**Kick-off: four-way high-voltage feedthrough**

Customers who build ion optics, detectors and electrostatic chucks need several high voltages inside one ultra-high-vacuum chamber, and often have one CF63 port free. We will make a coaxial SHV feedthrough flange for them: four separate shielded lines, each with a bayonet receptacle in air and a bare pin in vacuum. Plan for 200 a year.

**Electrical**
- 20 kV DC (our plug's rating) and 3 A per line.
- Surface path from live metal to earth: at least 30 mm in vacuum, and 50 mm in air with the plug off.
- Earth connects before the live contact.

**Vacuum**
- 1 bar across the wall, 1e-10 mbar inside, total leak below 2e-10 Pa m³/s.
- Bakes at 450 °C, plugs off.
- No zinc, cadmium, plastic or grease facing the vacuum.

**Room**
- At most 65 mm in front of the sealing face, through a 60 mm port bore.
- At most 55 mm behind the flange's back.

**Loads**
- Plug: 50 N push, 150 N tug on the cable, 150 N sideways at the receptacle's mouth.
- A crooked plug nose: 60 N sideways where it enters the insulation.
- Vacuum pin: 20 N at the tip, along or across.

**Interfaces**
- CF63 to ISO 3669: 114 across, 17.5 thick; recess 82.5; knife tip on 77.2, 0.65 below the face; eight 8.4 holes on 92.2. The gasket joint must allow a helium test when bolted up.
- Our plug: nut 20 across, running on a 13.5 diameter for 18 mm; two opposite 2.4 mm studs, 16 over both, 7 from the end. Earth fingers enter an 11.5 bore by up to 13 mm. The 7.24 mm polyethylene nose is cut to suit the receptacle; its socket takes a 2 mm contact, 8 long.
- Vacuum clamps: 2.4 mm round pin, 7 mm straight.

We are a small vacuum-component shop. Batches don't pay for moulds or dies made for one part, and one fitter does all the assembly.

# The design

Sizes are in millimetres.

## Decisions

**1. What each line has to carry.** Air presses on an area about 18.45 across: 0.1 MPa × 267 mm² = 27 N inward. A plug adds 50 N, so a terminal must pass about 77 N to the flange. The harder cases are sideways: 150 N on a receptacle, 60 N on the insulation from a crooked plug, and 20 N on a pin. A bake is the hardest on the seals.

**2. Four separate terminals, not one ceramic plate.** A plate for four pins would nearly fill the 60 bore, and one bad seal would scrap all four lines. Brazing the terminals straight into the flange would take the knife edge through the furnace at 820 °C and soften it. So each terminal is brazed and leak tested alone, then laser welded into its port.

They sit on a 35 circle, 24.7 apart, which clears the 20 mm plug nuts. A 28 circle would put them 19.8 apart and the nuts would touch. At 46 the ribs would touch the port bore.

**3. The plug's well runs through the flange.** The earth fingers use 13 of the length behind the back. A well that stopped at the back would be 42 deep at the 55 limit, with about 45 of surface path: too short. I let the ceramic run through the flange instead. The well is 60 deep, its floor lies 9.5 in front of the sealing face, and the receptacle stands out only 46. The path from the well's floor to earth is 63.

**4. No voltage across the hidden air gaps.** Air round the pin and round the ceramic's shank would break down first. A metal film in the bore is therefore live, and one along the shank is earthed. The ceramic between them is at least 4.2 thick, near the rod's seat: 20 / 4.2 = 4.8 kV/mm on average. At the 2.1 bore the peak is 20 / (1.05 × ln(11.4 / 2.1)) = 11 kV/mm.

**5. Four ribs in vacuum.** A plain ceramic of this length has about 28 of surface between the live braze and the earthed one, short of 30. Four ribs, 14 across at a pitch of 6, bring it to about 39.

**6. Alumina sealed to Kovar.** Alumina grows 7 ppm/K, Kovar about 5.5 and stainless 17, so the ceramic is brazed only to Kovar. The sleeve's mouth is thinned to 0.43 to follow it. The cap's brim is 0.3 thick for the same reason. The filler is silver-copper eutectic, BVAg-8, free of zinc and cadmium.

**7. Kovar joined to steel through a thin neck.** In a 450 °C bake the two differ by 11.5e-6 × 430 = 0.49%. In a rigid socket the sleeve would take all of that. The 304L adapter ends in a neck with a 0.4 wall, 5 long, welded edge to edge with the sleeve's 0.43 foot, so the two share it. The weld lies almost 38 from the braze, which keeps its heat away. The gap round the sleeve is 0.5 wide and opens to the vacuum, so it pumps out.

**8. The receptacle.** A 304L shell has the given 13.5 mouth and 11.5 bore. The bore also surrounds the last 9 of the ceramic with 0.05 a side, so a crooked plug soon bears on steel. The studs are separate shouldered pins. Studs cut from the solid would leave a ring round the mouth, to be milled away between them.

**9. One Kovar rod from clamp to plug.** Copper would conduct better, but the rod has only 6.4 milliohm and loses 0.06 W at 3 A. Kovar matches the cap. The rod is brazed at the cap only and slides in a guide at the well's floor. Its shoulder lifts off its seat as the braze cools, so it can't strain the ceramic lengthwise.

**10. The flange.** It is 304, with the standard face. Two slots, 1 wide and 0.8 deep, let helium reach the gasket's rim.

## Making, for 200 flanges and 800 terminals

- **Flange:** turned from a slug, with the whole seal in one chucking; then drilled, reamed and slotted.
- **Adapter and shell:** turned from bar. The shell's bore is reamed last, to clear the burrs of the stud holes.
- **Studs, cap and conductor:** turned from rod or bar. The conductor keeps its 2.4 stock diameter except at the contact.
- **Sleeve:** turned from tube.
- **Insulator:** pressed isostatically, turned green and fired. Firing strays about 1%, or 0.12 on the 12.5 land, more than the joint's play; so tip, land and shank are ground, then metallised.
- **Kovar pieces:** nickel plated for the braze.
- **Filler:** the washer is laser cut from 0.1 foil; the two rings are single turns of ribbon.
- **Bought:** bar, tube, rod, foil and ribbon. Gasket, bolts and plugs are supplied apart.

## Assembly

1. Stand the sleeve mouth up. Add its braze ring, insulator, conductor, washer, cap and pin ring; each piece has its own seat.
2. Braze in vacuum at 820 °C, cool slowly, and leak test.
3. Slide the adapter on from the air side until its neck is flush with the sleeve's foot. Weld the edges over a copper tube that shields the ceramic.
4. Weld two studs into the shell, then the shell to the adapter's collar.
5. Push the four terminals into the flange from the back and weld each lip on the vacuum side.
6. Test for leaks, continuity, insulation and withstand voltage. Clean and bag.

## Check against the brief

| Target | Verdict |
|---|---|
| 200 a year, no moulds or dies, one fitter | No moulds or dies: met. One fitter: not shown; the hours for 800 terminals have to be worked out |
| 20 kV | Open: the plug nose's fit must change (see below), then be tested |
| 3 A | Met: 0.06 × 54 / (2 × 0.017 × 3.14) = 30 K if one end takes all the heat; polyethylene stands about 80 °C |
| Surface path 30 in vacuum, 50 in air | Met: about 39, and 63 |
| Earth first | Met with fingers that go the full 13 in: they are 5 in when the contacts meet |
| 1 bar | Met: 27 N per terminal, carried by the collar; 0.1 × 7.65 / 0.4 = 2 MPa round the neck, and 304L yields at 170 |
| Leak; 1e-10 mbar | To be tested |
| 450 °C bake | To be tested |
| Clean materials | Met: steel, nickel, Kovar, alumina, silver-copper |
| 65 in front, 60 bore, 55 behind | Met: 55.6, 49 over the ribs, 46 |
| CF63 face, helium test | Met: drawn to the brief's sizes, with two slots |
| Plug and clamps | Met on sizes: nuts clear by 4.7; 8.6 of straight pin. The fingers' 13 has no spare, so the ceramic's length tolerance must be worked out. Fit with a plug to be tested |
| Plug push, 50 N | Met: if the nose takes it all, 64 N with the air's share, or 64 / 118 = 0.5 MPa in the sleeve's braze, which holds tens; the collar bears on the flange |
| 150 N sideways | Met: 150 × 62.3 / 117 = 80 MPa of 170 in the weld lip, even if the port gives no support |
| 150 N tug | Met: 75 N a stud, about 90 MPa of 170 in its shank without help from the weld; 150 / 26.8 = 6 MPa in the weld lip |
| 60 N on the ceramic | Ceramic met: 60 × 60 / 118 = 30 MPa of about 300 unsupported; braze to be tested |
| 20 N on the pin | Rod met: 20 × 9.6 / 1.36 = 141 MPa of about 280 across, 4 along; braze under the cap's thin brim to be tested |

**Weak spots**
- The Kovar-steel weld strains about 0.25% a side in each bake, past the elastic limit of 304L. Its life in bakes needs a test, and the number wanted has to be asked.
- A 0.13 air film stays round the plug's nose. I estimate 1.2 kV across it, and it holds only about 1.0, so it can spark. The well or the nose must fit closer.
- The solid ceramic between the films has only 25 to 33 ohm, so fast pulses will reflect there.
- The voltage rating holds in good vacuum, not during pump-down; the instructions must say so.
- No standard covers this bayonet, so other makers' plugs may not fit.
- A cracked terminal means a new feedthrough.

design.py (build123d, millimetres) builds the pieces and their assembly, and ends with product, the parts list, where each made piece names the folder of its shop programs. Its other words: joins: how the copies of a body hold; order: each copy with the way it comes from, and how far; stands: false if it is held, hung or bolted down; mounted: what a wall, door or bench holds; part_of: the larger machine; yearly: how many are made in a year; spec: the ratings, loads, sizes and flows of such a product.

FILE: design.py
"""Four-way 20 kV coaxial (SHV) feedthrough on a CF63 flange. Each piece's +z points into the vacuum, but a stud's points out from its shell."""

from math import radians, tan

from build123d import *


# Flange: a fixed CF63 face to ISO 3669
FLANGE_D = 114
FLANGE_T = 17.5
RIM_CHAMFER = 0.3
RIM_GROOVE_W = 1
RIM_GROOVE_DEPTH = 0.4
RECESS_D = 82.5  # centres the copper gasket
RECESS_CHAMFER = 0.2
RECESS_ROOT_R = 0.3  # where the flank meets the wall
FLOOR_DEPTH = 1.2
KNIFE_D = 77.2
KNIFE_DEPTH = 0.65
KNIFE_FLANK = 20  # degrees from the face, falling outward
KNIFE_BACK = 30  # degrees from the axis, falling inward
BOLTS = 8
BOLT_HOLE_D = 8.4  # M8
BOLT_CIRCLE_D = 92.2
LEAK_SLOT_W = 1
LEAK_SLOT_DEPTH = 0.8
TERMINALS = 4
TERMINAL_CIRCLE_D = 35
PORT_D = 18.5
HOLE_CHAMFER = 0.2

# Terminal: how far its pieces reach from the sealing face, and the play in its joints
PIN_REACH = 55.6
INSULATOR_REACH = 42.6
SLEEVE_REACH = 14.6
SHELL_REACH = 46  # behind the flange's back
JOINT_PLAY = 0.05  # on the diameter, in brazed and welded seats
CERAMIC_PLAY = 0.1  # on the diameter; metallising and nickel take 0.04 of it

# Weld adapter: lines the port, and holds the sleeve at the end of a thin neck, which gives in a bake
CUP_D = 17.5  # leaves a thin weld lip in the port
CUP_DEPTH = 10
THROAT_D = 14.5  # clear of the sleeve, so that the gap pumps out
COLLAR_D = 21  # bears the air's pressure and the plug's push
COLLAR_L = 2
SPIGOT_L = 1.5  # centres the shell
NECK_WALL = 0.4
NECK_L = 5
NECK_BORE = 13.5  # fits the sleeve
WELD_LAND = 0.5  # the weld melts all of it and leaves no crevice

# Shell: a 20 kV SHV bayonet receptacle. No standard covers these, so it takes the maker's own plug, sold apart,
# whose nose is the bared 7.24 polyethylene core of RG-213 cable (MIL-C-17) with a socket sunk in its end
BARREL_D = 18
BARREL_BORE = 16  # clears the neck and its weld
BARREL_DEPTH = 22
SHELL_CHAMFER = 0.3
MOUTH_D = 13.5  # takes the plug's coupling nut
MOUTH_L = 18
SHELL_BORE = 11.5  # takes the plug's earth fingers, and backs the insulator's end against side loads
FINGER_DEPTH = 13  # from the mouth's end to the insulator; earth makes before the contact
STUDS = 2
STUD_D = 2.4
STUD_SPAN = 16
STUD_SETBACK = 7  # from the mouth's end
STUD_HOLE_D = 2
STUD_SHANK_L = 0.7  # locates the stud and stops just short of the bore
STUD_SEAT_D = 3  # spot face, which also takes the weld's bead
STUD_SEAT_R = 6.5
STUD_CHAMFER = 0.2
WELL_D = 7.5  # takes the plug's nose, which the bayonet presses onto its floor
WELL_DEPTH = 60  # gives a flashover path of 63 from pin to shell
FUNNEL_D = 10.5  # leads the nose in
FUNNEL_ANGLE = 60
CONTACT_D = 2
CONTACT_L = 8  # the pin stands this high in the well
CONTACT_END_R = 0.8

# Sleeve: bored out to a thin wall at both ends, to follow the ceramic at one and the steel at the other
SLEEVE_END_BORE = 12.6
SLEEVE_BORE = 12.1  # leaves a ledge for the insulator to stand on
BRAZE_LAP = 3  # from the mouth to the ledge
FOOT_L = 6  # the thin end that is welded
SLEEVE_CHAMFER = 0.1

# Insulator
TIP_D = 10
TIP_L = 1
RIBS = 4
RIB_D = 14
RIB_W = 3
RIB_PITCH = 6
RIB_EDGE_R = 0.5
ROOT_D = 10  # between the ribs
ROOT_R = 0.8
SHOULDER_R = 0.3  # where the shank meets the land
PILOT_START = 58  # from the tip; this band lines the shank up in the sleeve
PILOT_L = 3
PILOT_RAMP = 0.25
INSULATOR_BORE = 3.5  # open to the air, and too wide to draw filler
BORE_DEPTH = 30  # the conductor's shoulder stands on its floor, and a close bore leads on to the well
INSULATOR_CHAMFER = 0.3
EDGE_BREAK = 0.1

# Cap, conductor and braze preforms
CAP_D = 8
CAP_T = 0.3
HUB_D = 4.2
HUB_L = 3
HUB_R = 0.4
CAP_SPIGOT_L = 1  # centres cap and washer in the insulator
PIN_D = 2.4
PIN_END_R = 1
FOIL_T = 0.1
RIBBON_T = 0.3
RIBBON_W = 1.2
PIN_RIBBON_T = 0.15
PIN_RIBBON_W = 0.8  # lies sunk in a pocket of the hub
FILLER = "silver-copper eutectic 72/28, BVAg-8, brazed at 820 C"

KNIFE_FOOT_D = KNIFE_D - 2 * (FLOOR_DEPTH - KNIFE_DEPTH) * tan(radians(KNIFE_BACK))
RECESS_DEPTH = KNIFE_DEPTH + (RECESS_D - KNIFE_D) / 2 * tan(radians(KNIFE_FLANK))
BOLT_START = 180 / BOLTS
LIP_D = PORT_D - JOINT_PLAY
LIP_L = FLANGE_T - FLOOR_DEPTH
SPIGOT_D = BARREL_BORE - JOINT_PLAY
NECK_D = THROAT_D + 2 * NECK_WALL
NECK_STEP = (THROAT_D - NECK_BORE) / 2
ADAPTER_L = LIP_L + COLLAR_L + SPIGOT_L + NECK_L
SHELL_L = SHELL_REACH - COLLAR_L
STUD_Z = STUD_SETBACK - SHELL_L
STUD_SHANK_D = STUD_HOLE_D - JOINT_PLAY
STUD_H = STUD_SPAN / 2 - STUD_SEAT_R
SLEEVE_D = NECK_BORE - JOINT_PLAY
SLEEVE_L = SLEEVE_REACH + FLOOR_DEPTH + ADAPTER_L
LAND_D = SLEEVE_END_BORE - CERAMIC_PLAY
LAND_START = TIP_L + RIBS * RIB_PITCH
LAND_END = INSULATOR_REACH - SLEEVE_REACH + BRAZE_LAP
PILOT_D = SLEEVE_BORE - CERAMIC_PLAY
SHANK_D = SHELL_BORE - CERAMIC_PLAY
GUIDE_BORE = CONTACT_D + CERAMIC_PLAY
INSULATOR_L = INSULATOR_REACH + FLANGE_T + SHELL_REACH - FINGER_DEPTH
WELL_FLOOR = INSULATOR_L - WELL_DEPTH
EARTH_FILM_START = LAND_END - BRAZE_LAP - RIBBON_W
CAP_BORE = PIN_D + JOINT_PLAY
CAP_SPIGOT_D = INSULATOR_BORE - CERAMIC_PLAY
POCKET_D = CAP_BORE + 2 * PIN_RIBBON_T + JOINT_PLAY
PIN_L = PIN_REACH - INSULATOR_REACH + BORE_DEPTH
CONDUCTOR_L = PIN_REACH - INSULATOR_REACH + WELL_FLOOR + CONTACT_L

HANGING = (Align.CENTER, Align.CENTER, Align.MAX)
STANDING = (Align.CENTER, Align.CENTER, Align.MIN)


def rims(part, d):
    """The circular edges of one diameter, from the air side to the vacuum side."""
    circles = part.edges().filter_by(GeomType.CIRCLE)
    return circles.filter_by(lambda edge: abs(2 * edge.radius - d) < 1e-4).sort_by(Axis.Z)


def make_flange():
    """Origin: the middle of the sealing face."""
    with BuildPart() as flange:
        Cylinder(FLANGE_D / 2, FLANGE_T, align=HANGING)
        chamfer(rims(flange, FLANGE_D), RIM_CHAMFER)
        with BuildSketch(Plane.XZ):
            # Gasket recess with the knife edge
            Polygon((0, 0), (0, -FLOOR_DEPTH), (KNIFE_FOOT_D / 2, -FLOOR_DEPTH), (KNIFE_D / 2, -KNIFE_DEPTH),
                    (RECESS_D / 2, -RECESS_DEPTH), (RECESS_D / 2, 0), align=None)
            # Groove round the rim
            with Locations((FLANGE_D / 2, -FLANGE_T / 2)):
                Rectangle(2 * RIM_GROOVE_DEPTH, RIM_GROOVE_W)
        revolve(axis=Axis.Z, mode=Mode.SUBTRACT)
        chamfer(rims(flange, RECESS_D)[-1], RECESS_CHAMFER)
        fillet(rims(flange, RECESS_D)[0], RECESS_ROOT_R)
        with PolarLocations(BOLT_CIRCLE_D / 2, BOLTS, BOLT_START):
            Hole(BOLT_HOLE_D / 2)
        with PolarLocations(TERMINAL_CIRCLE_D / 2, TERMINALS):
            Hole(PORT_D / 2)
        chamfer([*rims(flange, BOLT_HOLE_D), *rims(flange, PORT_D)[:TERMINALS]], HOLE_CHAMFER)
        # Two leak-check slots, from the rim to the recess
        with BuildSketch():
            Rectangle(LEAK_SLOT_W, 2 * FLANGE_D)
            Circle(RECESS_D / 2 - LEAK_SLOT_W, mode=Mode.SUBTRACT)
        extrude(amount=-LEAK_SLOT_DEPTH, mode=Mode.SUBTRACT)
    return flange.part


def make_adapter():
    """Origin: the end of the weld lip."""
    with BuildPart() as adapter:
        Cylinder(LIP_D / 2, LIP_L, align=HANGING)
        with Locations((0, 0, -LIP_L)):
            Cylinder(COLLAR_D / 2, COLLAR_L, align=HANGING)
            Cylinder(SPIGOT_D / 2, COLLAR_L + SPIGOT_L, align=HANGING)
            Cylinder(NECK_D / 2, ADAPTER_L - LIP_L, align=HANGING)
        throat_depth = ADAPTER_L - WELD_LAND - NECK_STEP
        CounterBoreHole(THROAT_D / 2, CUP_D / 2, CUP_DEPTH, throat_depth)
        # A cone leads the sleeve into the weld land
        with Locations((0, 0, -throat_depth)):
            CounterSinkHole(NECK_BORE / 2, THROAT_D / 2, counter_sink_angle=90)
        chamfer(rims(adapter, NECK_D)[0], NECK_STEP)
        chamfer(rims(adapter, COLLAR_D)[0], SHELL_CHAMFER)
    return adapter.part


def make_shell():
    """Origin: the end that stands on the adapter's collar."""
    with BuildPart() as shell:
        Cylinder(BARREL_D / 2, SHELL_L - MOUTH_L, align=HANGING)
        Cylinder(MOUTH_D / 2, SHELL_L, align=HANGING)
        CounterBoreHole(SHELL_BORE / 2, BARREL_BORE / 2, BARREL_DEPTH)
        chamfer([rims(shell, BARREL_D)[0], rims(shell, MOUTH_D)[0], rims(shell, BARREL_BORE)[-1], *rims(shell, SHELL_BORE)],
                SHELL_CHAMFER)
        with Locations(*stud_seats()):
            Cylinder(STUD_SEAT_D / 2, STUD_H, align=STANDING, mode=Mode.SUBTRACT)
            Hole(STUD_HOLE_D / 2, STUD_SEAT_R / 2)
    return shell.part


def stud_seats():
    """The studs' places on the shell, z outward."""
    return [Rot(0, 0, 360 * k / STUDS) * Location((0, STUD_SEAT_R, STUD_Z), (-90, 0, 0)) for k in range(STUDS)]


def make_stud():
    """Origin: the shoulder."""
    with BuildPart() as stud:
        Cylinder(STUD_D / 2, STUD_H, align=STANDING)
        Cylinder(STUD_SHANK_D / 2, STUD_SHANK_L, align=HANGING)
        chamfer(rims(stud, STUD_D)[-1], STUD_CHAMFER)
        chamfer(rims(stud, STUD_SHANK_D)[0], STUD_CHAMFER / 2)
    return stud.part


def make_sleeve():
    """Origin: the end that holds the insulator."""
    with BuildPart() as sleeve:
        Cylinder(SLEEVE_D / 2, SLEEVE_L, align=HANGING)
        CounterBoreHole(SLEEVE_BORE / 2, SLEEVE_END_BORE / 2, BRAZE_LAP)
        with Locations(Location((0, 0, -SLEEVE_L), (180, 0, 0))):
            Hole(SLEEVE_END_BORE / 2, FOOT_L)
        chamfer([rims(sleeve, d)[-1] for d in (SLEEVE_D, SLEEVE_END_BORE)], SLEEVE_CHAMFER)
    return sleeve.part


def make_insulator(stock=0):
    """Origin: the tip. As fired, the tip, the land and the shank carry stock for grinding.

    Two metal films leave the voltage to the ceramic alone and keep it off the air gaps: a live one runs from the cap's
    braze down the bore to the well's floor, an earthed one from the sleeve's braze along the whole shank.
    """
    with BuildPart() as insulator:
        with Locations((0, 0, stock)):
            Cylinder(TIP_D / 2, TIP_L + stock, align=HANGING)
        with Locations((0, 0, -TIP_L)):
            Cylinder(ROOT_D / 2, RIBS * RIB_PITCH, align=HANGING)
        with Locations(*[(0, 0, -TIP_L - k * RIB_PITCH) for k in range(RIBS)]):
            Cylinder(RIB_D / 2, RIB_W, align=HANGING)
        with Locations((0, 0, -LAND_START)):
            Cylinder(LAND_D / 2 + stock, LAND_END - LAND_START + stock, align=HANGING)
            Cylinder(SHANK_D / 2 + stock, INSULATOR_L - LAND_START, align=HANGING)
        with Locations((0, 0, -PILOT_START)):
            Cylinder(PILOT_D / 2 + stock, PILOT_L, align=HANGING)
        fillet(rims(insulator, ROOT_D)[:2 * RIBS], ROOT_R)
        fillet(rims(insulator, RIB_D), RIB_EDGE_R)
        CounterBoreHole(GUIDE_BORE / 2, INSULATOR_BORE / 2, BORE_DEPTH)
        with Locations(Location((0, 0, -INSULATOR_L), (180, 0, 0))):
            CounterSinkHole(WELL_D / 2, FUNNEL_D / 2, WELL_DEPTH, FUNNEL_ANGLE)
        fillet(rims(insulator, WELL_D)[-1], ROOT_R)
        land, shank = rims(insulator, LAND_D + 2 * stock), rims(insulator, SHANK_D + 2 * stock)
        fillet([shank[-1], rims(insulator, INSULATOR_BORE)[0]], SHOULDER_R)
        chamfer([land[0], shank[0]], EDGE_BREAK)
        chamfer(rims(insulator, LAND_D + 2 * stock)[-1], INSULATOR_CHAMFER)
        chamfer(rims(insulator, PILOT_D + 2 * stock), PILOT_RAMP)
    return insulator.part


def make_cap():
    """Origin: the face that is brazed to the insulator."""
    with BuildPart() as cap:
        Cylinder(CAP_D / 2, CAP_T, align=STANDING)
        Cylinder(HUB_D / 2, CAP_T + HUB_L, align=STANDING)
        Cylinder(CAP_SPIGOT_D / 2, CAP_SPIGOT_L, align=HANGING)
        fillet(rims(cap, HUB_D)[0], HUB_R)
        chamfer(rims(cap, CAP_SPIGOT_D)[0], EDGE_BREAK)
        with Locations((0, 0, CAP_T + HUB_L)):
            CounterBoreHole(CAP_BORE / 2, POCKET_D / 2, PIN_RIBBON_W)
    return cap.part


def make_conductor():
    """Origin: the vacuum tip. Its shoulder seats it for the braze and lifts off as it cools; then comes the contact."""
    with BuildPart() as conductor:
        Cylinder(PIN_D / 2, PIN_L, align=HANGING)
        Cylinder(CONTACT_D / 2, CONDUCTOR_L, align=HANGING)
        fillet(rims(conductor, PIN_D)[-1], PIN_END_R)
        fillet(rims(conductor, CONTACT_D)[0], CONTACT_END_R)
    return conductor.part


def make_braze_washer():
    """Filler for the joint of cap and insulator."""
    with BuildPart() as washer:
        Cylinder(TIP_D / 2, FOIL_T, align=STANDING)
        Hole(INSULATOR_BORE / 2)
    return washer.part


def braze_ring(bore, thickness, width):
    """A turn of filler ribbon, standing on z = 0; its ends butt and can open, but it is drawn closed"""
    with BuildPart() as ring:
        Cylinder(bore / 2 + thickness, width, align=STANDING)
        Hole(bore / 2)
    return ring.part


def make_sleeve_ring():
    """Filler for the joint of sleeve and insulator."""
    return braze_ring(SLEEVE_END_BORE, RIBBON_T, RIBBON_W)


def make_pin_ring():
    """Filler for the joint of conductor and cap."""
    return braze_ring(CAP_BORE, PIN_RIBBON_T, PIN_RIBBON_W)


FACE = Location((0, 0, FLANGE_D / 2), (90, 0, 0))
PORTS = [FACE * Pos(port.position) for port in PolarLocations(TERMINAL_CIRCLE_D / 2, TERMINALS)]
SHELL_PLACE = Pos(Z=-FLANGE_T - COLLAR_L)
CAP_PLACE = Pos(Z=INSULATOR_REACH + FOIL_T)


def in_ports(piece, *places):
    """Copies of a piece in every terminal; places count from the sealing face."""
    return [port * place * piece for port in PORTS for place in places]


if __name__ == "__main__":
    assembly = Compound(children=[
        FACE * make_flange(),  # Flange-1
        *in_ports(make_adapter(), Pos(Z=-FLOOR_DEPTH)),  # Weld adapter
        *in_ports(make_shell(), SHELL_PLACE),  # Shell
        *in_ports(make_stud(), *[SHELL_PLACE * seat for seat in stud_seats()]),  # Stud
        *in_ports(make_sleeve(), Pos(Z=SLEEVE_REACH)),  # Sleeve
        *in_ports(make_sleeve_ring(), Pos(Z=SLEEVE_REACH)),  # Sleeve braze ring
        *in_ports(make_insulator(), Pos(Z=INSULATOR_REACH)),  # Insulator
        *in_ports(make_braze_washer(), Pos(Z=INSULATOR_REACH)),  # Braze washer
        *in_ports(make_cap(), CAP_PLACE),  # Cap
        *in_ports(make_pin_ring(), CAP_PLACE * Pos(Z=CAP_T + HUB_L - PIN_RIBBON_W)),  # Pin braze ring
        *in_ports(make_conductor(), Pos(Z=PIN_REACH)),  # Conductor
    ])

VACUUM_SIDE, AIR_SIDE = [0, -1, 0], [0, 1, 0]
NUMBERS = range(1, TERMINALS + 1)
STACK = ["Sleeve", "Sleeve braze ring", "Insulator", "Conductor", "Braze washer", "Cap", "Pin braze ring"]
# Washer and rings melt into the three joints; they are drawn as laid in, joined to what they lie against
BRAZED = [("Insulator", "Sleeve"), ("Sleeve braze ring", "Insulator"), ("Braze washer", "Insulator"), ("Cap", "Braze washer"),
          ("Cap", "Insulator"), ("Conductor", "Cap"), ("Pin braze ring", "Conductor")]


def terminal_joins(n):
    """One run of the vacuum furnace, on nickel-plated faces only; all the stainless is laser welded afterwards."""
    return [*[[f"{a}-{n}", f"{b}-{n}", "braze"] for a, b in BRAZED],
            [f"Sleeve-{n}", f"Weld adapter-{n}", "weld"],  # edge to edge, over a copper tube that shields the shank
            *[[f"Stud-{k}", f"Shell-{n}", "weld"] for k in (2 * n - 1, 2 * n)],
            [f"Shell-{n}", f"Weld adapter-{n}", "weld"],
            [f"Weld adapter-{n}", "Flange-1", "weld"]]  # on the vacuum side


def terminal_steps(n):
    """The insert is stacked tip up, each piece on its seat, then brazed; the adapter's neck ends flush with the sleeve."""
    insert = [{"put": [f"{piece}-{n}"], "from": VACUUM_SIDE, "travel": 100} for piece in STACK]
    shell = [{"put": [f"Shell-{n}"]},
             {"put": [f"Stud-{2 * n - 1}"], "from": [0, 0, 1], "travel": 10},
             {"put": [f"Stud-{2 * n}"], "from": [0, 0, -1], "travel": 10}]
    return [{"group": f"insert {n}", "steps": insert},
            {"group": f"shell {n}", "steps": shell},
            {"group": f"terminal {n}", "steps": [{"put": [f"@insert {n}"]},
                                                 {"put": [f"Weld adapter-{n}"], "from": AIR_SIDE, "travel": 60},
                                                 {"put": [f"@shell {n}"], "from": AIR_SIDE, "travel": 40}]}]


product = {
    "name": "Four-way 20 kV SHV feedthrough on a CF63 flange",
    "yearly": 200,
    "pieces": {
        "Flange": {"folder": "flange", "material": "stainless steel 304", "finish": "stainless steel"},
        "Weld adapter": {"folder": "adapter", "material": "stainless steel 304L", "finish": "stainless steel"},
        "Shell": {"folder": "shell", "material": "stainless steel 304L", "finish": "stainless steel"},
        "Stud": {"folder": "stud", "material": "stainless steel 304L", "finish": "stainless steel"},
        "Sleeve": {"folder": "sleeve", "material": "nickel alloy Kovar", "finish": "nickel"},
        # White wherever it shows; its metallised faces lie hidden under filler, cap, sleeve and shell
        "Insulator": {"folder": "insulator", "material": "ceramic Al2O3", "finish": "white ceramic"},
        "Cap": {"folder": "cap", "material": "nickel alloy Kovar", "finish": "nickel"},
        "Conductor": {"folder": "conductor", "material": "nickel alloy Kovar", "finish": "nickel"},
        "Braze washer": {"folder": "braze_washer", "material": "fine silver", "finish": "#e6cfc0 silver"},
        "Sleeve braze ring": {"folder": "sleeve_ring", "material": "fine silver", "finish": "#e6cfc0 silver"},
        "Pin braze ring": {"folder": "pin_ring", "material": "fine silver", "finish": "#e6cfc0 silver"},
    },
    "joins": [join for n in NUMBERS for join in terminal_joins(n)],
    "order": [*[step for n in NUMBERS for step in terminal_steps(n)],
              {"put": ["Flange-1"]},
              *[{"put": [f"@terminal {n}"], "from": AIR_SIDE, "travel": 80} for n in NUMBERS]],
    "stands": False,
    "mounted": ["Flange-1"],
    "part_of": "ultra-high-vacuum chamber",
    "spec": {
        "mates": [["Flange-1", "CF63 flange", list(FACE.position), VACUUM_SIDE],
                  *[[f"Shell-{n}", "20 kV SHV jack for the maker's own plug",
                     list((port * Pos(Z=-FLANGE_T - SHELL_REACH)).position), AIR_SIDE] for n, port in zip(NUMBERS, PORTS)]],
        "vacuum": ["Flange-1", *[f"{piece}-{n}" for piece in ("Weld adapter", *STACK) for n in NUMBERS]],
        "mbar": 1e-10,
        "bar": 1,
        "bake_c": 450,  # with the plugs off
        "range_c": [-196, 450],
        "volts": 20000,  # DC, in good vacuum, with the plugs on
        "amps": 3,  # each pin
        "loads": [{"on": "Shell-1", "newtons": 75, "way": VACUUM_SIDE},  # the air and the push of a plug
                  {"on": "Shell-2", "newtons": 150, "way": [0, 0, -1]},  # a hand that leans on a plug
                  {"on": "Stud-1", "newtons": 75, "way": AIR_SIDE},  # half of a tug on the cable
                  {"on": "Insulator-3", "newtons": 60, "way": [0, 0, -1],  # a cocked plug's nose, which bends at that
                   "at": list((PORTS[2] * Pos(Z=INSULATOR_REACH - INSULATOR_L)).position)},
                  {"on": "Conductor-1", "newtons": 20, "way": AIR_SIDE},  # a push-on clamp
                  {"on": "Conductor-2", "newtons": 20, "way": [0, 0, -1],  # a stiff wire on the tip
                   "at": list((PORTS[1] * Pos(Z=PIN_REACH)).position)}],
        "size": [FLANGE_D, PIN_REACH + FLANGE_T + SHELL_REACH, FLANGE_D],
        "grams": 1500,
    },
}
